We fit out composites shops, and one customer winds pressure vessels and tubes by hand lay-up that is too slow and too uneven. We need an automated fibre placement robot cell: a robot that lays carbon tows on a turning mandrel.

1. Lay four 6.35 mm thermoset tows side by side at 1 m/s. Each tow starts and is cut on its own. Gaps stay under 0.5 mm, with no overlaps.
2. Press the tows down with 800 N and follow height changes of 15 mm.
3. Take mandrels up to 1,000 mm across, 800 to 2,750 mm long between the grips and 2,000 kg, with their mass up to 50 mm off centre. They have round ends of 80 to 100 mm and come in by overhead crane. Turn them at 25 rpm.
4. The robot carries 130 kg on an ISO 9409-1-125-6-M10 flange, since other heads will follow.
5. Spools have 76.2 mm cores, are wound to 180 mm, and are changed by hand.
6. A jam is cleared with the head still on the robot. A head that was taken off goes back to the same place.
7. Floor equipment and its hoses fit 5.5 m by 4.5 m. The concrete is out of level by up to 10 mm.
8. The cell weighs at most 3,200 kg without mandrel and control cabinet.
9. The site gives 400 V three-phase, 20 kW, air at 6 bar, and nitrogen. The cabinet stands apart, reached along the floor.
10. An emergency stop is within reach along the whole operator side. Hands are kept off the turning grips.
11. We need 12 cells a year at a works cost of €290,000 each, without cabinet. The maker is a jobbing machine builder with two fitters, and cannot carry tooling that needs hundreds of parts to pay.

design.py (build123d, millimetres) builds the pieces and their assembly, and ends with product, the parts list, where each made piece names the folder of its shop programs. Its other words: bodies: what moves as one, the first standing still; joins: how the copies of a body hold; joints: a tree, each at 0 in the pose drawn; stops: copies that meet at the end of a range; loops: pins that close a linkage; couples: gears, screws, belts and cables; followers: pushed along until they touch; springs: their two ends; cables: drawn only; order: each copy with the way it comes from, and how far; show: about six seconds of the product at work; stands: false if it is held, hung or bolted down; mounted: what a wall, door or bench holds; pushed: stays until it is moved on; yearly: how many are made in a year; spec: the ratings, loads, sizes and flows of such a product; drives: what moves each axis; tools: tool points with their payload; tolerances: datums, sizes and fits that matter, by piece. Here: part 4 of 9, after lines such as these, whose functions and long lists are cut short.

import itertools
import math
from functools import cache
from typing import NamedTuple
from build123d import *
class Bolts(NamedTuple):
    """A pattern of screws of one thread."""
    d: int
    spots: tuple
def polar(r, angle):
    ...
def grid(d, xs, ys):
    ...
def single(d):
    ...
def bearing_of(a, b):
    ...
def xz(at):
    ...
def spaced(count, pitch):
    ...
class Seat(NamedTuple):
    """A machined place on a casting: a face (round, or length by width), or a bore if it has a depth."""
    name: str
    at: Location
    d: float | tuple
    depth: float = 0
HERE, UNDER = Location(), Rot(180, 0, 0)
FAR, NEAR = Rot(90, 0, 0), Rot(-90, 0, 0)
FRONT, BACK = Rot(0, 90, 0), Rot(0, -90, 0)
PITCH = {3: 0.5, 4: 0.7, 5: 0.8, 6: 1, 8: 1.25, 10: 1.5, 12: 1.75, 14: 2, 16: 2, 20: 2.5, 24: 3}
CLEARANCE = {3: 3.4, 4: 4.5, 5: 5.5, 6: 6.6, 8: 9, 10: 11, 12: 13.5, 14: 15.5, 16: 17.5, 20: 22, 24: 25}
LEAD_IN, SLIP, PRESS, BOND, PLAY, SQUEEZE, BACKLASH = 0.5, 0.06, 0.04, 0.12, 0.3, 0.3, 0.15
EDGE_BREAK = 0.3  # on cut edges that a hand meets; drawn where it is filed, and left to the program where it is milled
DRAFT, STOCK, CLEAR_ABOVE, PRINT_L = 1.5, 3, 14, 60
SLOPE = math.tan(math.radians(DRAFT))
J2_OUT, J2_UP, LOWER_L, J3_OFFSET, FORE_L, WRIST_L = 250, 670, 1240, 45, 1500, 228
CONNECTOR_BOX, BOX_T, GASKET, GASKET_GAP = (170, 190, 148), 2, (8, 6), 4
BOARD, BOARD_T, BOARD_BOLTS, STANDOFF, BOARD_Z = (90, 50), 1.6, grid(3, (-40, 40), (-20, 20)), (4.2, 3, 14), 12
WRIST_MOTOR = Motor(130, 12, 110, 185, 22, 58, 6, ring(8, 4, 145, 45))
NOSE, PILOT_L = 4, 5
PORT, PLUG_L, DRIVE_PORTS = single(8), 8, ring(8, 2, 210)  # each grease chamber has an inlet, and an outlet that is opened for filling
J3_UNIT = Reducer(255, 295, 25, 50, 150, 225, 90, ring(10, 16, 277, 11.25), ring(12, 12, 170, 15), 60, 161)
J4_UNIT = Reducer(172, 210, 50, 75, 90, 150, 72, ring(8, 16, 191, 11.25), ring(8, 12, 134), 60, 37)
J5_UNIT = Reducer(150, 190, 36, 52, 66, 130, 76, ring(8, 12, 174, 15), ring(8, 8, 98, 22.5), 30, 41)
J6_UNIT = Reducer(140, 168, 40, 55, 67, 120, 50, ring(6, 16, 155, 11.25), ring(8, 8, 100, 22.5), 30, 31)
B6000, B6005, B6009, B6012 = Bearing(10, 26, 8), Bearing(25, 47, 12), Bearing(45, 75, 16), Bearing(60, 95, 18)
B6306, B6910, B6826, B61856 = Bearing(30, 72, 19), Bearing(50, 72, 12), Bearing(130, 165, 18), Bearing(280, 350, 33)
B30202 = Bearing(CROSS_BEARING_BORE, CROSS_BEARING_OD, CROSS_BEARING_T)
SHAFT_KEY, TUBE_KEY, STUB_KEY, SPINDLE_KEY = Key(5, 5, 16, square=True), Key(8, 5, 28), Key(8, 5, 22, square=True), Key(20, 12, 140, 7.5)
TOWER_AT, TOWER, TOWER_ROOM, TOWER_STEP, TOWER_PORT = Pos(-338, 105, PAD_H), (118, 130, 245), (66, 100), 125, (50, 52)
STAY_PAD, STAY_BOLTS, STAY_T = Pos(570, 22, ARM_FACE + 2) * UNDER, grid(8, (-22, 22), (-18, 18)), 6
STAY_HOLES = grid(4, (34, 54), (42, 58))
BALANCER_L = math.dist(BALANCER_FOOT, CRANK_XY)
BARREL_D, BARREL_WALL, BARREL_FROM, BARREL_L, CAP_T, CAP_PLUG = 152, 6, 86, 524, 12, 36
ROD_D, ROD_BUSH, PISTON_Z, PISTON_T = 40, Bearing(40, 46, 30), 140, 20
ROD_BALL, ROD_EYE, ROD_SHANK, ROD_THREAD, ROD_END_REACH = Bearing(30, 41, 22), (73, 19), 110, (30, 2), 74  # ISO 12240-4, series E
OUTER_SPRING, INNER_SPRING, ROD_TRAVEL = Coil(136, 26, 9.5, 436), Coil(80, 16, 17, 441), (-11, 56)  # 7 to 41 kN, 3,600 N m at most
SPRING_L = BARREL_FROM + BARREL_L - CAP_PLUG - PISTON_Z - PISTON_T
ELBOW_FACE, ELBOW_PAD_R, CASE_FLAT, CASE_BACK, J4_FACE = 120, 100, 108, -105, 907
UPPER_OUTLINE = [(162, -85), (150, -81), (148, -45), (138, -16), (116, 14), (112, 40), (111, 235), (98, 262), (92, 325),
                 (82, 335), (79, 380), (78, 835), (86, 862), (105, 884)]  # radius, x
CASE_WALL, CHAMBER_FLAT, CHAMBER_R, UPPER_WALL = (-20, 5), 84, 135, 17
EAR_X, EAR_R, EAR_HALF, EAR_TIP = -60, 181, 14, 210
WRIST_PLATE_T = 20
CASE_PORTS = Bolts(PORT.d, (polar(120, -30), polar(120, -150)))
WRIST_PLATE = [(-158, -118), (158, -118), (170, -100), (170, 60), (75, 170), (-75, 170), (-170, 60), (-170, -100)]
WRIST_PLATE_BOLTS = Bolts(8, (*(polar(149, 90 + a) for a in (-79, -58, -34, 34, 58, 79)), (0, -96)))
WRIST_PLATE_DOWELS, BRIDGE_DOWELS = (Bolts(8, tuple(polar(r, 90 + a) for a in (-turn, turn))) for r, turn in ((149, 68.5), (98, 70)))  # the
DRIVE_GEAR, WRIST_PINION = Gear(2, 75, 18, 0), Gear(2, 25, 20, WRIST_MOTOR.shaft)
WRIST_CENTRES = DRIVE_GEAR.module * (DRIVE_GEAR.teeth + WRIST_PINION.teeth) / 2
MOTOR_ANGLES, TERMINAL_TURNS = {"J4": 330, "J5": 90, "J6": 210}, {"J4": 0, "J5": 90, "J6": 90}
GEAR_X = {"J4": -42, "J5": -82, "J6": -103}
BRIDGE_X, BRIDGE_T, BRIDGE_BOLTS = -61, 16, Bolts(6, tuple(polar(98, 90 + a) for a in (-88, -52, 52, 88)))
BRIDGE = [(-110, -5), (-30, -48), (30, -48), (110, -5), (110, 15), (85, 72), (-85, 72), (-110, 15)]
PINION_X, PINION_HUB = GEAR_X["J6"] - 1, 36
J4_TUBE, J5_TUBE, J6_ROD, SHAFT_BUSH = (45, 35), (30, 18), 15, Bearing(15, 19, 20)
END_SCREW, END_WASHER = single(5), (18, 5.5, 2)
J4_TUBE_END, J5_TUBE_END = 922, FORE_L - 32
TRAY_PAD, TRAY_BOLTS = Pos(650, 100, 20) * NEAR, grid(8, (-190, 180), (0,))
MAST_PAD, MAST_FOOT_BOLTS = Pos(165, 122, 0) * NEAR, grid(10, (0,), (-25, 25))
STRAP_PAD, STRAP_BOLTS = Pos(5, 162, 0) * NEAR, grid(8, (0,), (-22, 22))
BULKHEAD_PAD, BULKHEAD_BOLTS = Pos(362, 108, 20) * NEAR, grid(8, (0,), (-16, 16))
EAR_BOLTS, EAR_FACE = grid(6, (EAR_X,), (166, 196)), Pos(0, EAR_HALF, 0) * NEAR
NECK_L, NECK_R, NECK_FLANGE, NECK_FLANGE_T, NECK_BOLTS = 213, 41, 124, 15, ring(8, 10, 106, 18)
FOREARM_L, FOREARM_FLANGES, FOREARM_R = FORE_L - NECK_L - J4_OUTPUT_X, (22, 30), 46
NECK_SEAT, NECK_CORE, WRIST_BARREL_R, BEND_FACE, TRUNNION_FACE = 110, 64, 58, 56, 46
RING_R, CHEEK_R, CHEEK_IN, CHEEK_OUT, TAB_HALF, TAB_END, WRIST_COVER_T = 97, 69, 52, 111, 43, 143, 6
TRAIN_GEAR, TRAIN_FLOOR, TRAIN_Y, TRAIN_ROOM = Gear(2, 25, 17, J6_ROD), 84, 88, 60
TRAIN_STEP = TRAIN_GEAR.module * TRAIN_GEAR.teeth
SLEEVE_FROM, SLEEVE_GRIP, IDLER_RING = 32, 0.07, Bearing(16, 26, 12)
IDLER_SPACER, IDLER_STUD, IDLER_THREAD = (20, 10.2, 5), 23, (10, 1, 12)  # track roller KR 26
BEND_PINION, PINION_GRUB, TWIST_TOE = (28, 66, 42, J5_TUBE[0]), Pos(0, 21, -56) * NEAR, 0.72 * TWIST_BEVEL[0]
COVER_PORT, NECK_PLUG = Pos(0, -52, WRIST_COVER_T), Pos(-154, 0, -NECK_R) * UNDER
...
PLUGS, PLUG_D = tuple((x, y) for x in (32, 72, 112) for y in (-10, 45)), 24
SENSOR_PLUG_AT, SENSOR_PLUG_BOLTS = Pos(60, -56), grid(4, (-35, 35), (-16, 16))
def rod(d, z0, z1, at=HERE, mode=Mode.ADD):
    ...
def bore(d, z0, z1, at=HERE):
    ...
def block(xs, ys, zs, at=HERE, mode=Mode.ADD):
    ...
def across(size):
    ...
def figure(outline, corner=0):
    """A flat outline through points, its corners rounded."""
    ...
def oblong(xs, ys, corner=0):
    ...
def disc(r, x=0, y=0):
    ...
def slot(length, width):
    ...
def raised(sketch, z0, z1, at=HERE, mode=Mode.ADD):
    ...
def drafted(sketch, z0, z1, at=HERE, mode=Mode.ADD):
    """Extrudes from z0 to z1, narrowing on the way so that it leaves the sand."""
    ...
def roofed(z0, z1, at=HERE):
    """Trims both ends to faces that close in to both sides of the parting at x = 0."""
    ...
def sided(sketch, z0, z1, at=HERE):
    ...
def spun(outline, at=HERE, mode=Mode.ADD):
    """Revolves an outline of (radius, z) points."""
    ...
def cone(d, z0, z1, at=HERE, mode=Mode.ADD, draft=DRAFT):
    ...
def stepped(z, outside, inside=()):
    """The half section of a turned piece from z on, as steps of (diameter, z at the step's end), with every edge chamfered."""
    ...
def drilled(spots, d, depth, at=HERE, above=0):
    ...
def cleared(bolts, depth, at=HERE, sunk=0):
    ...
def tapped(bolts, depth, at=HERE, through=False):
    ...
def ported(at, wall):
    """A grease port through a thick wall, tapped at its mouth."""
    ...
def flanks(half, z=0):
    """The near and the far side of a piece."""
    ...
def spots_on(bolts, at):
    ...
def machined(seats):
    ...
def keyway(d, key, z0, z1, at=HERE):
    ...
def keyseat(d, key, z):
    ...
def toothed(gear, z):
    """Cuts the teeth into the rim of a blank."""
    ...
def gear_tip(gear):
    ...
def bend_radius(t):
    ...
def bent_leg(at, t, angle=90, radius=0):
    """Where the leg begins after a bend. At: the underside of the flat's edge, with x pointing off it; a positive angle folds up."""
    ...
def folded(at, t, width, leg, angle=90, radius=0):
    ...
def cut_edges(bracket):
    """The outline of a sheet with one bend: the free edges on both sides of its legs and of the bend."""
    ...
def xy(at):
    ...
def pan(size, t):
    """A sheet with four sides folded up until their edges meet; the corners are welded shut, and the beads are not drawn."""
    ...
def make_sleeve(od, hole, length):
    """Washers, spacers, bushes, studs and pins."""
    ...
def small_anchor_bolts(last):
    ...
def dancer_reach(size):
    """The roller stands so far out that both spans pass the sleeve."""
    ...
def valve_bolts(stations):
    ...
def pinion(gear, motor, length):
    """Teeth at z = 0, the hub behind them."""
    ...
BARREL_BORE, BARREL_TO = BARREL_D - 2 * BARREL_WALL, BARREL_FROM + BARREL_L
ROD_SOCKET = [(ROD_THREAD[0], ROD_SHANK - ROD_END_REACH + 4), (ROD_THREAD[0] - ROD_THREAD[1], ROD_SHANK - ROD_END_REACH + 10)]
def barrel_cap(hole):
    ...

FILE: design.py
def make_rear_cap():
    with BuildPart() as cap:
        barrel_cap(0)
        bore(ROD_THREAD[0], -CAP_T, CAP_PLUG)
    return cap.part


def make_front_cap():
    with BuildPart() as cap:
        barrel_cap(ROD_BUSH.od)
    return cap.part


def make_balancer_rod():
    end = BALANCER_L - ROD_END_REACH
    with BuildPart() as bar:
        spun(stepped(PISTON_Z + PISTON_T, [(ROD_D - SLIP, end)]))
        tapped(single(16), 30, Pos(0, 0, PISTON_Z + PISTON_T) * UNDER)
        for d, depth in ROD_SOCKET:
            bore(d, end - depth, end)
    return bar.part


def make_piston():
    with BuildPart() as piston:
        spun(stepped(0, [(BARREL_BORE - 0.6, PISTON_T), (INNER_SPRING.od - 2 * INNER_SPRING.wire - 2, PISTON_T + 10)], [(CLEARANCE[16], PISTON_T), (ROD_D, PISTON_T + 10)]))
    return piston.part


def make_balancer_spring():
    return make_sleeve(OUTER_SPRING.od, OUTER_SPRING.od - 2 * OUTER_SPRING.wire, SPRING_L)


def make_inner_spring():
    return make_sleeve(INNER_SPRING.od, INNER_SPRING.od - 2 * INNER_SPRING.wire, SPRING_L)


# ---------------------------------------------------------------- Upper arm and its gear case

ELBOW_PAD, CASE_FACE, J4_SEAT = Pos(0, -ELBOW_FACE, -J3_OFFSET) * FAR, Pos(CASE_BACK, 0, 0) * BACK, Pos(J4_FACE, 0, 0) * FRONT
WALL_SEAT = Pos(CASE_WALL[0], 0, 0) * BACK
UPPER_PADS = [(TRAY_PAD * Pos(x, 0, 0), single(8)) for x, _ in TRAY_BOLTS.spots] + [
    (MAST_PAD, MAST_FOOT_BOLTS), (STRAP_PAD, STRAP_BOLTS), (BULKHEAD_PAD, BULKHEAD_BOLTS)]
UPPER_SEATS = [
    Seat("elbow pad", ELBOW_PAD, 2 * ELBOW_PAD_R + 6),
    Seat("reducer pilot", ELBOW_PAD, J3_UNIT.pilot, PILOT_L + 1),
    Seat("motor plate face", CASE_FACE, 330),
    *[Seat("spacer seat", at, 26) for at in spots_on(BRIDGE_BOLTS, WALL_SEAT)],
    Seat("gear bearing", WALL_SEAT * Pos(0, 0, 2), B6012.bonded, B6012.width + 2),
    Seat("reducer face", J4_SEAT, J4_UNIT.flange + 6),
    Seat("reducer bore", J4_SEAT, J4_UNIT.body, J4_UNIT.length - J4_UNIT.back + 1)]


@cache
def upper_arm_shape():
    (rear_r, _), (front_r, _) = UPPER_OUTLINE[0], UPPER_OUTLINE[-1]
    rear, front = CASE_BACK - STOCK - 2, J4_FACE + STOCK
    with BuildPart() as arm:
        spun([(0, rear), (rear_r, rear), *UPPER_OUTLINE, (front_r, front), (0, front)], FRONT)
        roofed(rear, front + PRINT_L, FRONT * Rot(0, 0, 90))
        block((-200, 400), (-200, -CASE_FLAT), across(400), mode=Mode.SUBTRACT)
        cone(2 * ELBOW_PAD_R + 6, -ELBOW_FACE, STOCK, ELBOW_PAD)
        for face, bolts in UPPER_PADS:
            drafted(oblong(across(36), across(2 * bolts.spots[-1][1] + 36), 14), -face.position.Y, 0, face)
        for end in (EAR_HALF, -EAR_HALF):
            drafted(oblong((EAR_X - 20, EAR_X + 20), across(2 * EAR_TIP), 10), 0, end, NEAR)
    return arm.part


@cache
def upper_arm_core():
    """The gear chamber and the shafts' tunnel, with a print at each end; the front one forms the flat end face."""
    wall_rear, wall_front = CASE_WALL[0] - 2, CASE_WALL[1]
    rear, front, passage = CASE_BACK - PRINT_L, J4_FACE + PRINT_L, B6012.od / 2 - 5
    tunnel = [(r - UPPER_WALL, x) for r, x in UPPER_OUTLINE if wall_front < x < 850]
    mouth, rim, face = J4_UNIT.body / 2 - STOCK, UPPER_OUTLINE[-1][0], J4_FACE + STOCK
    with BuildPart() as core:
        spun([(0, rear), (CHAMBER_R, rear), (CHAMBER_R, -60), (CHAMBER_R - 6, -45), (CHAMBER_R - 6, wall_rear), (passage, wall_rear),
              (passage, wall_front), (100, wall_front), *tunnel, (tunnel[-1][0], J4_FACE - 13), (mouth, J4_FACE - 13),
              (mouth, face), (rim, face), (rim, front), (0, front)], FRONT)
        roofed(rear, front, FRONT * Rot(0, 0, 90))
        block((-200, 110), (-200, -CHAMBER_FLAT), across(400), mode=Mode.SUBTRACT)
    return core.part

def make_upper_arm():
    with BuildPart() as arm:
        add(upper_arm_shape())
        add(upper_arm_core(), mode=Mode.SUBTRACT)
        machined(UPPER_SEATS)
        tapped(J3_UNIT.output_bolts, 26, ELBOW_PAD)
        tapped(WRIST_PLATE_BOLTS, 16, CASE_FACE)
        tapped(BRIDGE_BOLTS, 14, WALL_SEAT)
        drilled(WRIST_PLATE_DOWELS.spots, WRIST_PLATE_DOWELS.d, 16, CASE_FACE)
        drilled(BRIDGE_DOWELS.spots, BRIDGE_DOWELS.d, 14, WALL_SEAT, above=2)
        tapped(J4_UNIT.case_bolts, 17, J4_SEAT)
        for face, bolts in UPPER_PADS:
            tapped(bolts, 16, face)
        for turn in (HERE, UNDER):
            tapped(EAR_BOLTS, 2 * EAR_HALF, turn * EAR_FACE, through=True)
            cleared(single(8), 42, turn * Pos(EAR_X - 21, 0, EAR_R) * BACK)
    return arm.part


WRIST_PLATE_FACE = Pos(0, 0, WRIST_PLATE_T)


def wrist_motor_seat(axis):
    """On the back of the motor plate."""
    return Pos(*polar(WRIST_CENTRES, MOTOR_ANGLES[axis])) * Rot(0, 0, TERMINAL_TURNS[axis])


WRIST_PLATE_SEATS = [Seat("gear bearing", WRIST_PLATE_FACE, B6005.seat, B6005.width),
                     Seat("gear relief", WRIST_PLATE_FACE * Pos(0, 0, -B6005.width), B6005.od - 8, 5.5),
                     *[Seat("motor pilot", wrist_motor_seat(axis) * WRIST_PLATE_FACE, WRIST_MOTOR.spigot, WRIST_PLATE_T) for axis in MOTOR_ANGLES]]


def make_wrist_motor_plate():
    with BuildPart() as plate:
        raised(figure(WRIST_PLATE, 10), 0, WRIST_PLATE_T)
        machined(WRIST_PLATE_SEATS)
        cleared(WRIST_PLATE_BOLTS, WRIST_PLATE_T, WRIST_PLATE_FACE)
        drilled(WRIST_PLATE_DOWELS.spots, WRIST_PLATE_DOWELS.d, WRIST_PLATE_T, WRIST_PLATE_FACE)
        tapped(CASE_PORTS, WRIST_PLATE_T, UNDER, through=True)
        for axis in MOTOR_ANGLES:
            tapped(WRIST_MOTOR.bolts, WRIST_PLATE_T, wrist_motor_seat(axis) * WRIST_PLATE_FACE, through=True)
    return plate.part


BRIDGE_SEATS = [Seat("gear bearing", Pos(0, 0, BRIDGE_T), B6009.bonded, BRIDGE_T)]


def make_bearing_bridge():
    with BuildPart() as bridge:
        raised(figure(BRIDGE, 8), 0, BRIDGE_T)
        machined(BRIDGE_SEATS)
        cleared(BRIDGE_BOLTS, BRIDGE_T, Pos(0, 0, BRIDGE_T))
        drilled(BRIDGE_DOWELS.spots, BRIDGE_DOWELS.d, BRIDGE_T, Pos(0, 0, BRIDGE_T))
    return bridge.part


def drive_gear(shaft, key, bearing, gap):
    """Teeth at z = 0; its hub runs in a bearing, a gap beyond them."""
    shoulder = DRIVE_GEAR.width + gap
    end = shoulder + bearing.width
    spun(stepped(0, [(gear_tip(DRIVE_GEAR), DRIVE_GEAR.width), (bearing.bore + 6, shoulder), (bearing.journal, end)], [(shaft + SLIP, end)]))
    keyway(shaft, key, 0, end)
    toothed(DRIVE_GEAR, 0)


def make_j4_gear():
    with BuildPart() as gear:
        drive_gear(J4_TUBE[0], TUBE_KEY, B6012, CASE_WALL[0] - GEAR_X["J4"] - DRIVE_GEAR.width)
    return gear.part


def make_j5_gear():
    with BuildPart() as gear:
        drive_gear(J5_TUBE[0], TUBE_KEY, B6009, BRIDGE_X - GEAR_X["J5"] - DRIVE_GEAR.width)
    return gear.part


def make_j6_gear():
    with BuildPart() as gear:
        drive_gear(J6_ROD, SHAFT_KEY, B6005, GEAR_X["J6"] - CASE_BACK)
    return gear.part


def pinion_end(axis):
    return GEAR_X[axis] + DRIVE_GEAR.width + 1


@cache
def make_short_pinion():
    with BuildPart() as gear:
        pinion(WRIST_PINION, WRIST_MOTOR, pinion_end("J5") - PINION_X)
    return gear.part


def make_long_pinion():
    with BuildPart() as gear:
        pinion(WRIST_PINION, WRIST_MOTOR, pinion_end("J4") - PINION_X)
    return gear.part


SHAFT_SPANS = {"J4": (GEAR_X["J4"], J4_TUBE_END), "J5": (GEAR_X["J5"], J5_TUBE_END), "J6": (CASE_BACK - B6005.width, FORE_L - TWIST_TOE)}
J5_TUBE_MOUTHS, BUSH_SEAT = [Pos(0, 0, GEAR_X["J5"]) * UNDER, Pos(0, 0, J5_TUBE_END)], SHAFT_BUSH.width + 1


def shaft_keys(span, key):
    """A square-ended key lies at the very end, in an open seat."""
    inset = key.length / 2 + (0.5 if key.square else 2)
    return span[0] + inset, span[1] - inset


def shaft_ends(span):
    return [Pos(0, 0, span[0]) * UNDER, Pos(0, 0, span[1])]


def drive_shaft(od, hole, key, span, ground=0):
    rod(ground or od, *span)
    if hole:
        bore(hole, *span)
    for z in shaft_keys(span, key):
        keyseat(od, key, z)


def make_j4_tube():
    with BuildPart() as tube:
        drive_shaft(*J4_TUBE, TUBE_KEY, SHAFT_SPANS["J4"])
    return tube.part


def make_j5_tube():
    with BuildPart() as tube:
        drive_shaft(*J5_TUBE, TUBE_KEY, SHAFT_SPANS["J5"], B6306.journal)
        for at in J5_TUBE_MOUTHS:
            bore(SHAFT_BUSH.od, -BUSH_SEAT, 0, at)
    return tube.part


def make_j6_rod():
    with BuildPart() as bar:
        drive_shaft(J6_ROD, 0, SHAFT_KEY, SHAFT_SPANS["J6"])
        for end in shaft_ends(SHAFT_SPANS["J6"]):
            tapped(END_SCREW, 12, end)
    return bar.part


# ---------------------------------------------------------------- Forearm and wrist

FOREARM_RIB, FOREARM_BORE = 58, 44


@cache
def forearm_shape():
    rear, front = FOREARM_FLANGES[0] + 2, FOREARM_L - FOREARM_FLANGES[1]
    rear_r, front_r, foot, tip = J4_UNIT.output / 2 + 2, NECK_FLANGE / 2 + 2, -STOCK - 1, FOREARM_L + PILOT_L + STOCK
    with BuildPart() as forearm:
        spun([(0, foot), (rear_r, foot), (rear_r, rear), (FOREARM_R + 5, rear + 4), (FOREARM_R, rear + 9), (FOREARM_R, front - 7),
              (FOREARM_R + 5, front - 2), (front_r, front), (front_r, FOREARM_L + 2), (B6306.od / 2 + STOCK, tip), (0, tip)])
        roofed(foot, tip, Rot(0, 0, 90))
        for side in (NEAR, FAR):
            length = (rear - 8, front + 8) if side is FAR else (-front - 8, 8 - rear)
            drafted(oblong(across(2 * FOREARM_RIB), length), 0, 5, side)
            for x in (-28, 28):
                drafted(oblong((x - 6, x + 6), length), 0, 47, side)
    return forearm.part


@cache
def forearm_core():
    r, room = FOREARM_BORE / 2, FOREARM_R - 10
    with BuildPart() as core:
        spun([(0, -PRINT_L - 1), (r, -PRINT_L), (r, 20), (room, 40), (room, FOREARM_L - 45), (r, FOREARM_L - 25), (r, FOREARM_L + PRINT_L), (0, FOREARM_L + PRINT_L + 1)])
    return core.part


def forearm_envelope():
    """The outline that the lathe leaves."""
    shoulder, tip = FOREARM_FLANGES[0], FOREARM_L + PILOT_L
    return stepped(0, [(J4_UNIT.output, shoulder), (2 * FOREARM_RIB + 3, shoulder + 12), (NECK_FLANGE, FOREARM_L), (B6306.seat - SLIP, tip)],
                   [(J4_UNIT.pilot, PILOT_L + 1), (FOREARM_BORE - 4, tip)])


def make_forearm():
    with BuildPart() as forearm:
        add(forearm_shape())
        add(forearm_core(), mode=Mode.SUBTRACT)
        spun(forearm_envelope(), mode=Mode.INTERSECT)
        cleared(J4_UNIT.output_bolts, FOREARM_FLANGES[0], Pos(0, 0, FOREARM_FLANGES[0]))
        tapped(NECK_BOLTS, 22, Pos(0, 0, FOREARM_L))
    return forearm.part


NECK_FACE, BEND_SEAT, TRUNNION_SEAT = Pos(-NECK_L, 0, 0) * BACK, Pos(0, -BEND_FACE, 0) * FAR, Pos(0, TRUNNION_FACE, 0) * NEAR
NECK_LAND = NECK_R + 4.5
WRIST_BODY_SEATS = [
    Seat("reducer face", BEND_SEAT, 2 * WRIST_BARREL_R + 6),
    Seat("reducer pilot", BEND_SEAT, J5_UNIT.pilot, PILOT_L + 1),
    Seat("trunnion face", TRUNNION_SEAT, 2 * WRIST_BARREL_R + 6),
    Seat("trunnion bearing", TRUNNION_SEAT, B6910.seat, B6910.width),
    Seat("neck face", NECK_FACE, NECK_FLANGE + 6),
    Seat("tube bearing", NECK_FACE, B6306.seat, NECK_SEAT)]


@cache
def wrist_body_shape():
    r, back, front = NECK_FLANGE / 2, -NECK_L - STOCK - 1, NECK_FLANGE_T + 1.5 - NECK_L
    with BuildPart() as body:
        spun([(0, back), (r, back), (r, front), (NECK_LAND, front + 3), (NECK_R, front + 8), (NECK_R, 0), (0, 0)], FRONT)
        roofed(back, WRIST_BARREL_R, FRONT * Rot(0, 0, 90))
        for end in (-BEND_FACE - STOCK, TRUNNION_FACE + STOCK):
            cone(2 * WRIST_BARREL_R, 0, end, NEAR)
    return body.part


@cache
def wrist_body_core():
    with BuildPart() as core:
        spun([(0, -NECK_L - PRINT_L - 1), (NECK_CORE / 2, -NECK_L - PRINT_L), (NECK_CORE / 2, 0), (0, 0)], FRONT)
        for end in (-BEND_FACE - 30, TRUNNION_FACE + 30):
            cone(66, 0, end, NEAR)
    return core.part


def make_wrist_body():
    with BuildPart() as body:
        add(wrist_body_shape())
        add(wrist_body_core(), mode=Mode.SUBTRACT)
        machined(WRIST_BODY_SEATS)
        raised(disc(NECK_FLANGE) - disc(NECK_LAND), -NECK_FLANGE_T - 6, -NECK_FLANGE_T, NECK_FACE, Mode.SUBTRACT)
        cleared(NECK_BOLTS, NECK_FLANGE_T, NECK_FACE)
        tapped(J5_UNIT.output_bolts, 16, BEND_SEAT)
        tapped(PORT, 10, NECK_PLUG, through=True)
        for at in BEND_PORTS:
            ported(at, 27)
    return body.part


def make_neck_spacer():
    """Holds the neck bearing on its shoulder, from the forearm's pilot. The neck's drain plug clocks it by the hole that lets leaked grease out."""
    length = NECK_SEAT - B6306.width - PILOT_L - 0.1
    with BuildPart() as spacer:
        spun(stepped(0, [(B6306.od - 0.15, length)], [(B6306.od - 6, length)]))
        cleared(PORT, 5, Pos(-B6306.od / 2, 0, NECK_SEAT - NECK_L - B6306.width - NECK_PLUG.position.X) * BACK)
    return spacer.part


def make_bevel_spacer():
    """Takes the bevel gear's thrust to the neck bearing."""
    length = NECK_L - NECK_SEAT - BEND_PINION[1]
    with BuildPart() as spacer:
        spun(stepped(0, [(B6306.bore + 8, length)], [(B6306.bore + 0.15, length)]))
    return spacer.part


RING_FACE, CHEEK_FACE = Pos(0, -BEND_FACE - J5_UNIT.front, 0) * FAR, Pos(0, CHEEK_OUT, 0) * NEAR
TWIST_SEAT, TRAIN_SEAT = Pos(0, 0, -TWIST_FACE) * UNDER, Pos(0, TRAIN_FLOOR, 0) * NEAR
SLEEVE_D = B6910.journal - SLEEVE_GRIP
TRAIN_POCKET = TRAIN_SEAT * Pos(0, TRAIN_STEP, 0) * Rot(0, 0, 90)
IDLER_HOLE = [(IDLER_THREAD[0], IDLER_STUD - IDLER_SPACER[2] + 1), (IDLER_THREAD[0] - IDLER_THREAD[1], IDLER_STUD - IDLER_SPACER[2] + 4)]
HOUSING_SEATS = [
    Seat("cover face", CHEEK_FACE * Pos(0, (TAB_END - CHEEK_R) / 2, 0), (2 * CHEEK_R + 12, TAB_END + CHEEK_R + 14)),
    Seat("trunnion sleeve", TRAIN_SEAT, SLEEVE_D, TRAIN_FLOOR - CHEEK_IN + 1),
    Seat("lower sleeve", TRAIN_SEAT * Pos(0, 2 * TRAIN_STEP, 0), SLEEVE_D, TRAIN_FLOOR - 10),
    Seat("reducer face", RING_FACE * Pos(0, -24, 0), (2 * RING_R + 12, 2 * RING_R + 60)),
    Seat("reducer bore", RING_FACE, J5_UNIT.body, J5_UNIT.front - 3),
    Seat("flange reducer face", TWIST_SEAT, J6_UNIT.flange + 6),
    Seat("flange reducer pilot", TWIST_SEAT, J6_UNIT.body, J6_UNIT.length - J6_UNIT.back + 1)]


def keyhole(point=0):
    """The outline of cheek and cover, with y pointing toward the flange."""
    return disc(CHEEK_R) + figure([(-TAB_HALF, 0), (TAB_HALF, 0), (TAB_HALF, TAB_END), *([(0, TAB_END + point)] if point else []), (-TAB_HALF, TAB_END)])


@cache
def wrist_housing_shape():
    r, foot = J6_UNIT.flange / 2, -TWIST_FACE - STOCK - 1
    ring_plate = disc(RING_R) + figure([(-66, 60), (66, 60), (46, 138), (0, 139.5), (-46, 138)])
    with BuildPart() as housing:
        sided(ring_plate, RING_FACE.position.Y - 5, -BEND_FACE - 4, NEAR)
        sided(keyhole(TAB_HALF * SLOPE), CHEEK_IN, CHEEK_OUT + 3.5, NEAR)
        spun([(0, foot), (r, foot), *HOUSING_CONE, (0, -70)])
        roofed(foot, 2 * RING_R)
        rod(64, -70, 60, Pos(0, 0, -2 * TRAIN_STEP) * NEAR)
    return housing.part


@cache
def wrist_housing_core():
    """The reducer's room and the gears', joined by the lower sleeve's bore."""
    r, room = J6_UNIT.body / 2 - STOCK, TRAIN_ROOM - 2 * STOCK
    with BuildPart() as core:
        spun([(0, -TWIST_FACE - PRINT_L), (r, -TWIST_FACE - PRINT_L), (r, -139), (r - 5, -134), (20, -98), (0, -92)])
        roofed(-TWIST_FACE - PRINT_L, 0)
        sided(Pos(0, TRAIN_STEP) * Rot(0, 0, 90) * slot(2 * TRAIN_STEP + room, room), TRAIN_FLOOR + STOCK, CHEEK_OUT + PRINT_L / 2, NEAR)
        for y, start in ((0, CHEEK_IN - PRINT_L / 2), (2 * TRAIN_STEP, 13)):
            sided(disc(SLEEVE_D / 2 - STOCK, 0, y), start, CHEEK_OUT, NEAR)
    return core.part


def make_wrist_housing():
    with BuildPart() as housing:
        add(wrist_housing_shape())
        add(wrist_housing_core(), mode=Mode.SUBTRACT)
        raised(slot(2 * TRAIN_STEP + TRAIN_ROOM, TRAIN_ROOM), 0, CHEEK_OUT, TRAIN_POCKET, Mode.SUBTRACT)
        machined(HOUSING_SEATS)
        tapped(J5_UNIT.case_bolts, 18, RING_FACE)
        tapped(J6_UNIT.case_bolts, 16, TWIST_SEAT)
        tapped(COVER_BOLTS, 12, CHEEK_FACE)
        raised(slot(GREASE_WAY[0] - COVER_PORT.position.Y, GREASE_WAY[0]), -GREASE_WAY[1], 0, CHEEK_FACE * Pos(0, COVER_PORT.position.Y / 2) * Rot(0, 0, 90), Mode.SUBTRACT)
        for at in TWIST_PORTS:
            ported(at, 22)
        for d, depth in IDLER_HOLE:
            bore(d, -depth, 0, TRAIN_POCKET)
    return housing.part


SLEEVE_L, CROSS_SHAFT_SPAN = TRAIN_FLOOR + 3 - SLEEVE_FROM, (TWIST_TOE, TRAIN_Y + TRAIN_GEAR.width)


@cache
def make_bearing_sleeve():
    """Holds two taper roller bearings back to back; the shim under the spur gear is ground to preload them."""
    with BuildPart() as sleeve:
        spun(stepped(0, [(B6910.journal, SLEEVE_L - 3), (B6910.bore + 6, SLEEVE_L)],
                     [(B30202.seat, B30202.width), (B30202.od - 5, SLEEVE_L - B30202.width), (B30202.seat, SLEEVE_L)]))
    return sleeve.part


@cache
def make_cross_shaft():
    with BuildPart() as shaft:
        spun(stepped(CROSS_SHAFT_SPAN[0], [(B30202.journal, CROSS_SHAFT_SPAN[1])]))
        for z, end in zip(shaft_keys(CROSS_SHAFT_SPAN, SHAFT_KEY), shaft_ends(CROSS_SHAFT_SPAN)):
            keyseat(J6_ROD, SHAFT_KEY, z)
            tapped(END_SCREW, 12, end)
    return shaft.part


def train_gear(hole):
    spun(stepped(0, [(gear_tip(TRAIN_GEAR), TRAIN_GEAR.width)], [(hole, TRAIN_GEAR.width)]))
    toothed(TRAIN_GEAR, 0)


@cache
def make_train_gear():
    with BuildPart() as gear:
        train_gear(J6_ROD + SLIP)
        keyway(J6_ROD, SHAFT_KEY, 0, TRAIN_GEAR.width)
    return gear.part


def make_idler_gear():
    with BuildPart() as gear:
        train_gear(IDLER_RING.od - PRESS)
    return gear.part


def make_keyhole_cover():
    with BuildPart() as cover:
        raised(keyhole(), 0, WRIST_COVER_T)
        fillet(cover.edges().filter_by(Axis.Z).filter_by(lambda edge: edge.center().Y > 10), 8)
        cleared(COVER_BOLTS, WRIST_COVER_T, Pos(0, 0, WRIST_COVER_T))
        tapped(PORT, WRIST_COVER_T, COVER_PORT, through=True)
    return cover.part


def make_wrist_cap():
    room = J5_UNIT.length - J5_UNIT.back + 1
    with BuildPart() as cap:
        spun(stepped(0, [(J5_UNIT.flange, 5), (J5_UNIT.body + 9, room + 4)], [(J5_UNIT.body + 0.4, room), (0, room + 4)]))
        cleared(J5_UNIT.case_bolts, 5, Pos(0, 0, 5))
    return cap.part


def make_tool_flange():
    face = Pos(0, 0, TOOL_FLANGE_T)
    with BuildPart() as flange:
        spun(stepped(0, [(TOOL_FLANGE_D, TOOL_FLANGE_T)], [(J6_UNIT.pilot, PILOT_L + 1), (30, TOOL_FLANGE_T - 8), (TOOL_PILOT, TOOL_FLANGE_T)]))
        cleared(J6_UNIT.output_bolts, TOOL_FLANGE_T, face, sunk=9)
        tapped(TOOL_BOLTS, TOOL_FLANGE_T, face, through=True)
        drilled(TOOL_DOWEL.spots, TOOL_DOWEL.d, TOOL_FLANGE_T, face)
    return flange.part


# ---------------------------------------------------------------- Placement head

def side_view(at, bolts, z=0):
    """Where the screws in the flanks of a cross piece pass through the side plates."""
    return Bolts(bolts.d, tuple(xz(at * Pos(x, 0, y + z)) for x, y in bolts.spots))


def make_pilot_ring():
    with BuildPart() as pilot:
        spun(stepped(0, [(TOOL_PILOT - SLIP / 2, PILOT_RING_L - 0.1)], [(TOOL_PILOT - 18, PILOT_RING_L - 0.1)]))
    return pilot.part


ADAPTER_SEATS = [Seat("pilot ring", HERE, TOOL_PILOT, PILOT_RING_L / 2)]
TOOL_FACE = Pos(0, 0, -ADAPTER_T) * UNDER


def make_adapter_plate():
    with BuildPart() as plate:
        raised(oblong(ADAPTER, across(2 * ADAPTER_HALF), 10), -ADAPTER_T, 0)
        machined(ADAPTER_SEATS)
        cleared(TOOL_BOLTS, ADAPTER_T, TOOL_FACE, sunk=10.5)
        drilled(TOOL_DOWEL.spots, TOOL_DOWEL.d, ADAPTER_T)
        tapped(HEAD_BOLTS, ADAPTER_T, through=True)
        drilled(HEAD_DOWELS.spots, HEAD_DOWELS.d, ADAPTER_T)
        for face in flanks(ADAPTER_HALF, -ADAPTER_T / 2):
            tapped(ARM_BOLTS, 13, face)
    return plate.part


@cache
def mount_plate_blank():
    with BuildPart() as plate:
        raised(oblong(across(MOUNT[0]), across(MOUNT[1]), 6), -MOUNT_T, 0)
    return plate.part


def make_mount_plate():
    with BuildPart() as plate:
        add(mount_plate_blank())
        cleared(HEAD_BOLTS, MOUNT_T)
        drilled(HEAD_DOWELS.spots[:1], HEAD_DOWELS.d, MOUNT_T)
        raised(slot(*DOWEL_SLOT), -MOUNT_T, 0, DOWEL_SLOT_AT, Mode.SUBTRACT)
        cleared(MOUNT_BOLTS, MOUNT_T, sunk=7)
    return plate.part


RISER_TOP = -ADAPTER_T - MOUNT_T


@cache
def make_riser():
    with BuildPart() as riser:
        block(across(MOUNT[0]), across(RISER_T), (-RISER_H, 0))
        tapped(grid(MOUNT_BOLTS.d, {x for x, _ in MOUNT_BOLTS.spots}, (0,)), 14)
        tapped(RISER_BOLTS, RISER_T, Pos(0, RISER_T / 2, RISER_BOLT_Z - RISER_TOP) * NEAR, through=True)
    return riser.part


SIDE_FACE = Pos(0, 0, SIDE_T)


@cache
def make_side_plate():
    outline = [(REAR_CORNER[0], SIDE_TOP), REAR_CORNER, REAR_FOOT, *SEAM, (SEAM[1][0], SIDE_TOP)]
    with BuildPart() as plate:
        raised(figure(outline, 3), 0, SIDE_T)
        for at, bolts, z in ((HERE, RISER_BOLTS, RISER_BOLT_Z), (REAR_AT, REAR_BOLTS, 0), (SLOPE_AT, SLOPE_BOLTS, 0), (SLIDE_AT, SLIDE_BOLTS, 0),
                             (BOTTOM_AT, BOTTOM_BOLTS, 0), (SEAM_AT, LAP_BOLTS, LAP / 2)):
            cleared(side_view(at, bolts, z), SIDE_T, SIDE_FACE)
        for at, bolts in ((COOLER_AT, COOLER_BOLTS), (HOSE_CLIP_AT, single(5)), *((at, valve_bolts(stations)) for stations, at in VALVE_BANKS.items())):
            tapped(side_view(at * NEAR, bolts), SIDE_T, SIDE_FACE, through=True)
        tapped(RING_PIN_BODY, SIDE_T, SIDE_FACE, through=True)
        drilled(SIDE_HOLES, CLEARANCE[4], SIDE_T, SIDE_FACE)
    return plate.part


def cheek():
    raised(figure(CHEEK_OUTLINE, 8), 0, SIDE_T)
    tapped(side_view(SEAM_AT, LAP_BOLTS, LAP / 2), SIDE_T, SIDE_FACE, through=True)
    cleared(side_view(CHUTE_AT, CHUTE_BOLTS, -CHUTE_T / 2), SIDE_T, SIDE_FACE)
    cleared(side_view(TORCH_AT, single(6)), SIDE_T, SIDE_FACE)
    drilled((xz(GUIDE_AT),), AXLE_D, SIDE_T, SIDE_FACE)
    drilled((LAP_PIN, *CHEEK_PINS), RING_PIN, SIDE_T, SIDE_FACE)
    drilled(CHEEK_HOLES, CLEARANCE[4], SIDE_T, SIDE_FACE)


NEAR_CHEEK_SEATS = [Seat("feed roller bearing", Pos(*xz(FEED_AT), 0) * UNDER, B6000.seat, SIDE_T)]


def make_near_cheek():
    with BuildPart() as plate:
        cheek()
        machined(NEAR_CHEEK_SEATS)
        cleared(side_view(COLD_AIR_AT, single(8)), SIDE_T, SIDE_FACE)
        tapped(AIR_ELBOWS, SIDE_T, SIDE_FACE, through=True)
    return plate.part


def make_far_cheek():
    with BuildPart() as plate:
        cheek()
        drilled((xz(FEED_AT),), 24, SIDE_T, SIDE_FACE)
        cleared(side_view(FEED_AT * UNDER, FEED_BOLTS), SIDE_T, SIDE_FACE)
    return plate.part


def cross_plate(length, half, bolts):
    block(across(length), across(2 * half), across(SIDE_T))
    for face in flanks(half):
        tapped(bolts, 12, face)


def make_rear_plate():
    with BuildPart() as plate:
        cross_plate(REAR_L, INNER_HALF, REAR_BOLTS)
        cleared(REAR_HOLES, SIDE_T, Pos(0, 0, SIDE_T / 2))
    return plate.part


def make_slope_plate():
    with BuildPart() as plate:
        cross_plate(SLOPE_L, INNER_HALF, SLOPE_BOLTS)
        cleared(SLOPE_HOLES, SIDE_T, Pos(0, 0, SIDE_T / 2))
        cleared(REGULATOR_BOLTS, SIDE_T, Pos(0, 0, SIDE_T / 2))
    return plate.part


def make_bottom_plate():
    """Forked round the plate of the slide, and notched for its hose and lead."""
    with BuildPart() as plate:
        block(across(BOTTOM_L), across(2 * INNER_HALF), across(SIDE_T))
        raised(oblong((ROLLER_X - BOTTOM_AT.position.X - 23, BOTTOM_L), across(127), 1), -SIDE_T, SIDE_T, mode=Mode.SUBTRACT)
        for x, y in SLIDE_PORTS:
            raised(slot(20, 12), -SIDE_T, SIDE_T, Pos(ROLLER_X - BOTTOM_AT.position.X + x + 2, y), Mode.SUBTRACT)
        for face in flanks(INNER_HALF):
            tapped(BOTTOM_BOLTS, 12, face)
    return plate.part


@cache
def make_brace():
    with BuildPart() as plate:
        cross_plate(BRACE_L, ADAPTER_HALF, BRACE_BOLTS)
        cleared(single(8), SIDE_T, Pos(0, 0, SIDE_T / 2))
    return plate.part


FEED_WINDOW = Pos(FEED_U, 0) * oblong(across(FEED_D - 2), across(FEED_W + 2), 2)
ANVIL_POCKET = oblong(across(ANVIL[0] + SLIP), across(ANVIL[1] + 4), 2)
BLOCK_BOLTS = list(zip(STATIONS.values(), (CUTTER_BOLTS, PLUNGER_BOLTS, PLUNGER_BOLTS)))


def lane_y(k, u):
    """The middle of the lane that lies k pitches off the centre, u from the nip."""
    return k * min(LANE_PITCH, NIP_PITCH + (LANE_PITCH - NIP_PITCH) * u / LANES_BEND)


def lane_strip(first, last, stations):
    return figure([*((u, lane_y(first, u) - LANE / 2) for u in stations), *((u, lane_y(last, u) + LANE / 2) for u in stations[::-1])])


def make_chute():
    """Four lanes that close in between tapering ribs, and lay their tows 0.1 to 0.3 apart."""
    start, end = CHUTE_SPAN
    side = [(start, LID_HALF), (150, LID_HALF), (180, CHUTE_HALF), (410, CHUTE_HALF), (440, LID_HALF), (end, LID_HALF)]
    lanes = spaced(TOWS, 1)
    with BuildPart() as chute:
        raised(figure(side + [(x, -y) for x, y in side[::-1]]) - FEED_WINDOW, -CHUTE_T, 0)
        for k in lanes:
            raised(lane_strip(k, k, (RIBS_END, LANES_BEND, end)), -LANE_DEPTH, 0, mode=Mode.SUBTRACT)
        raised(lane_strip(lanes[0], lanes[-1], (start, RIBS_END)), -LANE_DEPTH, 0, mode=Mode.SUBTRACT)
        for u in ANVIL_US:
            raised(ANVIL_POCKET, -LANE_DEPTH - ANVIL[2], 0, Pos(u, 0, 0), Mode.SUBTRACT)
            cleared(ANVIL_BOLTS, CHUTE_T, Pos(u, 0, 0))
        tapped(LID_BOLTS, CHUTE_T, through=True)
        for u, bolts in BLOCK_BOLTS:
            tapped(bolts, CHUTE_T, Pos(u, 0, 0), through=True)
        for face in flanks(CHUTE_HALF, -CHUTE_T / 2):
            tapped(CHUTE_BOLTS, 12, face)
    return chute.part


def make_chute_lid():
    top = Pos(0, 0, LID_T)
    with BuildPart() as lid:
        raised(oblong(CHUTE_SPAN, across(2 * LID_HALF), 2), 0, LID_T)
        cleared(LID_BOLTS, LID_T, top)
        for u, half in zip((*ANVIL_US, CLAMP_U, FEED_U), (1.5, 1.5, 1.5, PINCH_ROLLER.od / 2 + 1)):
            block((u - half, u + half), across(TOWS * LANE_PITCH + 0.6), (0, LID_T), mode=Mode.SUBTRACT)
        for u, bolts in BLOCK_BOLTS:
            cleared(bolts, LID_T, top * Pos(u, 0, 0))
    return lid.part


@cache
def make_anvil():
    """Softer than the blades; turned over or renewed when it is marked."""
    with BuildPart() as anvil:
        block(across(ANVIL[0]), across(ANVIL[1]), (0, ANVIL[2]))
        tapped(ANVIL_BOLTS, ANVIL[2], Pos(0, 0, ANVIL[2]), through=True)
    return anvil.part


BLADE_BEVEL = 30


@cache
def make_blade():
    """Lies flat, its edge along x = 0."""
    t, width, length = BLADE
    with BuildPart() as blade:
        raised(figure([(0, 0), (length, 0), (length, t), (t / math.tan(math.radians(BLADE_BEVEL)), t)]), -width / 2, width / 2, FAR)
    return blade.part


@cache
def make_clamp_pad():
    t, width, length = CLAMP_PAD
    with BuildPart() as pad:
        block((0, length), across(width), (0, t))
    return pad.part


def make_feed_roller():
    """Along z from the motor's side, z = 0 in the middle of the tows."""
    start, half = 3 - CHUTE_HALF, FEED_W / 2
    with BuildPart() as roller:
        spun(stepped(start, [(16, -half), (FEED_D, half), (16, CHUTE_HALF - 1), (14, CHUTE_HALF + 1), (B6000.journal, INNER_HALF)]))
        bore(AXLE_D + SLIP / 2, start, start + 32)
        tapped(single(4), 6, Pos(8, 0, FEED_FLAT_Y) * FRONT, through=True)
    return roller.part


@cache
def make_guide_axle():
    with BuildPart() as axle:
        spun(stepped(-INNER_HALF, [(AXLE_D - SLIP, INNER_HALF)]))
    return axle.part


FORK_DROP = FORK_TOP - ROLLER_Z


def make_roller_fork():
    """Lies flat, its back along y = 0."""
    inner, wing = (ROLLER[1] + FORK_PLAY) / 2 + 1, 42
    side = [(wing, 0), (wing, -FORK_BACK), (FORK_HALF, -FORK_BACK), (FORK_HALF, -FORK_DROP - 10), (inner, -FORK_DROP - 10), (inner, ROLLER[0] / 2 + 8 - FORK_DROP)]
    with BuildPart() as fork:
        raised(figure(side + [(-x, y) for x, y in side[::-1]], 2), -FORK_T / 2, FORK_T / 2)
        cleared(FORK_BOLTS, FORK_BACK, NEAR * Rot(0, 0, 90))
        bore(AXLE_D, -FORK_HALF, FORK_HALF, Pos(0, -FORK_DROP, 0) * FRONT)
    return fork.part


def make_torch_rod():
    with BuildPart() as bar:
        rod(TORCH_ROD, -CHUTE_HALF, CHUTE_HALF, NEAR)
        bore(TORCH_D + 0.1, -TORCH_ROD, TORCH_ROD)
        tapped(single(5), TORCH_ROD / 2, Pos(TORCH_ROD / 2, 0, 0) * FRONT, through=True)
        for face in flanks(CHUTE_HALF):
            tapped(single(6), 14, face)
    return bar.part

def make_torch_tube():
    (start, end), r = TORCH_SPAN, (TORCH_THREAD.d - PITCH[TORCH_THREAD.d]) / 2
    with BuildPart() as tube:
        spun(stepped(start, [(TORCH_D, end)]))
        tapped(TORCH_THREAD, 14, Pos(0, 0, start) * UNDER)
        spun([(0, start), (r, start), (r, start + TORCH_CHAMBER), (0, start + TORCH_CHAMBER + 0.6 * r)], mode=Mode.SUBTRACT)
        split(bisect_by=Plane(JET_FACE), keep=Keep.BOTTOM)
        for at in JETS:
            bore(JET_D, -JET_L, 2, at)
    return tube.part


@cache
def make_cranked_arm():
    top = Pos(*CREEL_ORIGIN, SIDE_T / 2) * Rot(0, 0, -CREEL_TILT) * NEAR
    tips = [xy(top * Pos(x, 0, 0)) for x in (ARM_TOP / 2, -ARM_TOP / 2)]
    with BuildPart() as arm:
        raised(figure(ARM_OUTLINE + tips), 0, SIDE_T)
        fillet(arm.edges().filter_by(Axis.Z).filter_by(lambda edge: 200 < edge.center().X < 350), 60)
        cleared(side_view(HERE, ARM_BOLTS, -ADAPTER_T / 2), SIDE_T, SIDE_FACE)
        for at in BRACES:
            cleared(side_view(at, BRACE_BOLTS), SIDE_T, SIDE_FACE)
        drilled(ARM_HOLES, CLEARANCE[3], SIDE_T, SIDE_FACE)
        tapped(grid(CREEL_BOLTS.d, {x for x, _ in CREEL_BOLTS.spots}, (0,)), 12, top)
    return arm.part


STRUT_HEAD = CREEL_AT * STRUT_TOP


def make_strut():
    with BuildPart() as strut:
        block(across(STRUT_W), across(STRUT_W), (0, STRUT_HEAD.position.Z), STRUT_FOOT)
        split(bisect_by=Plane(STRUT_HEAD), keep=Keep.BOTTOM)
        tapped(single(8), 18, STRUT_FOOT * UNDER)
        tapped(single(8), 18, STRUT_HEAD)
        tapped(FITTING_BOLTS, 12, FITTING_PLATE_AT)
        tapped(IO_BOLTS, 14, IO_BLOCK_AT)
    return strut.part


def dancer_place(tow):
    return Pos(*tow.dancer, CREEL_T) * Rot(0, 0, tow.aim)


def span_foot(tow, side):
    return xy(dancer_place(tow) * Pos(dancer_reach(tow.size), side * PULLEY.od / 2))


def aimed(spot, centre, r, side):
    """A place on the creel plate whose x touches a circle on one side."""
    return Pos(*spot, CREEL_T) * Rot(0, 0, bearing_of(spot, centre) + side * math.degrees(math.asin(r / math.dist(spot, centre))))


def swivel_place(tow):
    return aimed(span_foot(tow, tow.rise_side), tow.spool, sum(SPOOL_RADII) / 2, tow.spool_side)


def turn_spot(tow):
    return tow.turn_x, tow.lane * LANE_PITCH + math.copysign(PULLEY.od / 2, tow.lane)


def block_place(tow):
    spot = span_foot(tow, -tow.rise_side)
    return aimed(spot, turn_spot(tow), PULLEY.od / 2, -math.copysign(1, tow.lane)) if tow.turn_x else Pos(*spot, CREEL_T)


TURN_SPOTS = tuple(turn_spot(tow) for tow in TOW_WAYS if tow.turn_x)


def make_creel_plate():
    top = Pos(0, 0, CREEL_T)
    with BuildPart() as plate:
        raised(figure(CREEL_OUTLINE, 22) - oblong(*CREEL_WINDOW, 25), 0, CREEL_T)
        cleared(CREEL_BOLTS, CREEL_T, top)
        cleared(Bolts(8, (xy(STRUT_TOP), *THICK_POSTS, *THIN_POSTS)), CREEL_T, top)
        drilled(SPOOLS, 23, CREEL_T, top)
        for x, y in SPOOLS:
            cleared(SPOOL_BOLTS, CREEL_T, top * Pos(x, y, 0))
        drilled([tow.dancer for tow in TOW_WAYS], DANCER_STUD[0] + 0.2, CREEL_T, top)
        cleared(Bolts(PULLEY_SCREW.d, tuple(span_foot(tow, side) for tow in TOW_WAYS for side in (-1, 1))), CREEL_T, top)
        tapped(Bolts(PULLEY_SCREW.d, TURN_SPOTS), CREEL_T, top, through=True)
        tapped(POST_BOLTS, CREEL_T, CREEL_BRACKET_AT, through=True)
        for at in SUPPORTS:
            tapped(SUPPORT_BOLTS, CREEL_T, at, through=True)
    return plate.part


@cache
def make_spool_rod():
    with BuildPart() as bar:
        rod(SPOOL_ROD[0], 0, SPOOL_ROD[1])
    return bar.part


@cache
def make_spool_star():
    with BuildPart() as star:
        with BuildSketch():
            Circle(STAR[1] / 2)
            with PolarLocations(STAR[0] / 4, STAR_POINTS):
                RectangleRounded(STAR[0] / 2, STAR_LUG, 2)
        extrude(amount=STAR_T)
        bore(SPOOL_STUB[0] - PRESS, 0, STAR_T)
    return star.part


@cache
def make_spool_hub():
    with BuildPart() as hub:
        spun(stepped(0, [SPOOL_HUB], [(SPOOL_STUB[0] - PRESS, SPOOL_STUB[1] - STAR_TOP + 1), (CLEARANCE[SPOOL_ROD[0]], SPOOL_HUB[1])]))
        tapped(FINGER_BOLTS, 9, Pos(0, 0, SPOOL_HUB[1]))
    return hub.part


@cache
def make_core_spring():
    """Flaring leaf fingers, drawn free. A core pushed down over them is gripped with about 2 N m, and pulls off with 60 N."""
    rise, flare = polar(1, 90 - FINGER_BEND)
    root = SPOOL_CORE / 2 + FINGER_SQUEEZE - FINGER_L * flare - (FINGER_RADIUS + FINGER_T) * rise
    with BuildPart() as spring:
        rod(2 * root - 5, 0, FINGER_T)
        for k in range(STAR_POINTS):
            at = Rot(0, 0, 360 * k / STAR_POINTS) * Pos(root, 0)
            block((-5, 0), across(FINGER_W), (0, FINGER_T), at)
            folded(at, FINGER_T, FINGER_W, FINGER_L, -FINGER_BEND, FINGER_RADIUS)
        cleared(single(SPOOL_ROD[0]), FINGER_T, UNDER)
        cleared(FINGER_BOLTS, FINGER_T, UNDER)
    return spring.part


def guide_post(size):
    spun(stepped(0, [size]))
    tapped(single(8), 18, UNDER)


@cache
def make_thick_post():
    with BuildPart() as post:
        guide_post(THICK_POST)
    return post.part


@cache
def make_thin_post():
    with BuildPart() as post:
        guide_post(THIN_POST)
    return post.part


def make_fitting_plate():
    top = Pos(0, 0, FITTING_T)
    with BuildPart() as plate:
        raised(oblong(across(88), (-18, 114), 6), 0, FITTING_T)
        cleared(FITTING_BOLTS, FITTING_T, top)
        drilled(FITTINGS, FITTING_D + 0.5, FITTING_T, top)
    return plate.part


# ---------------------------------------------------------------- Brackets of the dress pack, each drawn on its own screw holes

def conduit_seat(rise, angle):
    """Where the conduit's anchor stands, on the outside of the bend."""
    leg = bent_leg(Pos(rise, 0, 0), BRACKET_T, angle) * Pos(BRACKET_SEAT, 0, 0)
    return (leg * UNDER if angle > 0 else leg * Pos(0, 0, BRACKET_T)) * Rot(0, 0, 90)


def conduit_bracket(rise, angle):
    seat = conduit_seat(rise, angle)
    block((-32, rise), across(BRACKET_W), (0, BRACKET_T))
    folded(Pos(rise, 0, 0), BRACKET_T, BRACKET_W, BRACKET_SEAT, angle)
    raised(oblong(across(CONDUIT_FLANGE[0]), across(CONDUIT_FLANGE[1]), 6), -BRACKET_T, 0, seat)
    bore(CONDUIT_BORE, -BRACKET_T, 0, seat)
    tapped(CONDUIT_BOLTS, BRACKET_T, seat, through=True)
    cleared(POST_BOLTS, BRACKET_T, Pos(0, 0, BRACKET_T))


def make_conduit_post():
    with BuildPart() as post:
        conduit_bracket(POST_RISE, 90)
    return post.part


def make_creel_bracket():
    with BuildPart() as bracket:
        conduit_bracket(CREEL_BRACKET_RISE, CREEL_BRACKET_BEND)
    return bracket.part


@cache
def arm_tray_blank():
    pad, t = TRAY_PAD.position, TRAY_SHEET
    xs, top = [x - pad.X for x in TRAY_SPAN], pad.Z + t + bend_radius(t) - TRAY_TOP
    with BuildPart() as tray:
        raised(figure([(xs[0], top), (xs[1], top), (xs[1], 10), (xs[1] - 12, 22), (xs[0], 22)]), 0, t)
        folded(Pos(sum(xs) / 2, top, 0) * Rot(0, 0, -90), t, xs[1] - xs[0], pad.Y - bend_radius(t) - TRAY_FAR, -90)
        cleared(TRAY_BOLTS, t, Pos(0, 0, t))
        tapped(JUNCTION_BOLTS, t, TRAY_PAD.inverse() * JUNCTION_AT, through=True)
        tapped(POST_BOLTS, t, TRAY_PAD.inverse() * POST_AT, through=True)
        tapped(SENSOR_BOLTS, t, TRAY_PAD.inverse() * SENSOR_BLOCK_AT, through=True)
    return tray.part


def make_arm_tray():
    with BuildPart() as tray:
        add(arm_tray_blank())
        chamfer(cut_edges(tray.part), EDGE_BREAK)
    return tray.part


GLAND_WALL = Pos(-JUNCTION_BOX[0] / 2, 0, 0) * BACK * Rot(0, 0, 180)


def make_junction_box():
    with BuildPart() as box:
        pan(JUNCTION_BOX, BOX_T)
        cleared(JUNCTION_BOLTS, BOX_T, Pos(0, 0, BOX_T))
        drilled(BOARD_BOLTS.spots, STANDOFF[0], BOX_T, VALVE_BOARD)
        drilled(GLANDS, GLAND_D + 0.5, BOX_T, GLAND_WALL)
        tapped(JUNCTION_SIDE_BOLTS, BOX_T, JUNCTION_SIDE, through=True)
    return box.part


def make_junction_lid():
    """Its rim folds down over the box."""
    with BuildPart() as lid:
        pan((JUNCTION_BOX[0] + 12, JUNCTION_BOX[1] + 12, 16), BOX_T)
        cleared(JUNCTION_BOLTS, BOX_T, Pos(0, 0, BOX_T))
    return lid.part


PLUG_FACE = bent_leg(BULKHEAD_EDGE, BULKHEAD_T) * Pos(0, 0, BULKHEAD_T)


def make_bulkhead():
    x, y = xy(BULKHEAD_EDGE)
    with BuildPart() as plate:
        raised(figure([(x, y - BULKHEAD_H / 2), (x + 20, y - BULKHEAD_H / 2), (18, -28), (18, y + BULKHEAD_H / 2), (x, y + BULKHEAD_H / 2)]), 0, BULKHEAD_T)
        folded(BULKHEAD_EDGE, BULKHEAD_T, BULKHEAD_H, 138)
        cleared(BULKHEAD_BOLTS, BULKHEAD_T, Pos(0, 0, BULKHEAD_T))
        drilled(PLUGS, PLUG_D + 0.5, BULKHEAD_T, PLUG_FACE)
        bore(26, -BULKHEAD_T, 0, PLUG_FACE * SENSOR_PLUG_AT)
        tapped(SENSOR_PLUG_BOLTS, BULKHEAD_T, PLUG_FACE * SENSOR_PLUG_AT, through=True)
    return plate.part


def make_mast():
    top = Pos(0, 0, MAST_T)
    with BuildPart() as mast:
        block(across(MAST_W), (-MAST_TOP, 45), (0, MAST_T))
        cleared(MAST_FOOT_BOLTS, MAST_T, top)
        cleared(MAST_BOLTS, MAST_T, top * Pos(0, -MAST_TOP, 0))
    return mast.part


STRAP_EDGE = Pos(STRAP_END[0] - STRAP_PAD.position.X, -STRAP_END[1], 0) * Rot(0, 0, 180 - STRAP_SLOPE) * Pos(-STRAP_T - bend_radius(STRAP_T), 0, 0)
STRAP_SEAT = bent_leg(STRAP_EDGE, STRAP_T, -90) * Pos(STRAP_PAD.position.Y - bend_radius(STRAP_T) - TOWER_AT.position.Y, 0, STRAP_T) * Rot(0, 0, 90)


@cache
def chain_strap_blank():
    half, edge = STRAP_W / 2, CHAIN_FLANGE / 2
    knee = [xy(STRAP_EDGE * Pos(x, y, 0)) for x, y in ((-24, -edge), (0, -edge), (0, edge), (-24, edge))]
    with BuildPart() as strap:
        raised(figure([(half, 120), *knee, (-half, 130), (-half, -40), (half, -40)]), 0, STRAP_T)
        folded(STRAP_EDGE, STRAP_T, CHAIN_FLANGE, 104, -90)
        raised(oblong(across(52), across(70), 10), -STRAP_T, 0, STRAP_SEAT, Mode.SUBTRACT)
        tapped(CHAIN_BOLTS, STRAP_T, STRAP_SEAT, through=True)
        cleared(STRAP_BOLTS, STRAP_T, Pos(0, 0, STRAP_T))
    return strap.part


def make_chain_strap():
    with BuildPart() as strap:
        add(chain_strap_blank())
        chamfer(cut_edges(strap.part), EDGE_BREAK)
    return strap.part


def make_lower_stay():
    """Holds the small chain; drawn in the lower arm's plane."""
    x, y = xy(STAY_PAD)
    tip = [xy(SMALL_CHAIN_START * Pos(u, v, 0)) for u, v in ((-70, -22), (-22, -22), (-22, 22))]
    with BuildPart() as stay:
        raised(figure([(x - 35, y - 30), (x + 35, y - 30), *tip, (x + 5, y + 70), (x - 35, y + 30)], 5), 0, STAY_T)
        cleared(STAY_BOLTS, STAY_T, Pos(x, y, STAY_T))
        cleared(STAY_HOLES, STAY_T, Pos(x, y, STAY_T))
        cleared(small_anchor_bolts(False), STAY_T, SMALL_CHAIN_START * Pos(0, 0, STAY_T))
    return stay.part


def make_upper_stay():
    """Holds the small chain's other end on a swivel, from the ear under the gear case."""
    tip = [xy(SMALL_CHAIN_END * Pos(u, v, 0)) for u, v in ((22, 22), (22, -22))]
    with BuildPart() as stay:
        raised(figure([(EAR_X + 18, -157), (EAR_X - 16, -157), (EAR_X - 28, -174), (-200, -174), *tip, (EAR_X + 18, -208)], 4), 0, STAY_T)
        cleared(EAR_BOLTS, STAY_T, UNDER)
        drilled(SWIVEL_BOLT.spots, SWIVEL_BUSH.od, STAY_T, SMALL_CHAIN_END * Pos(0, 0, STAY_T))
    return stay.part
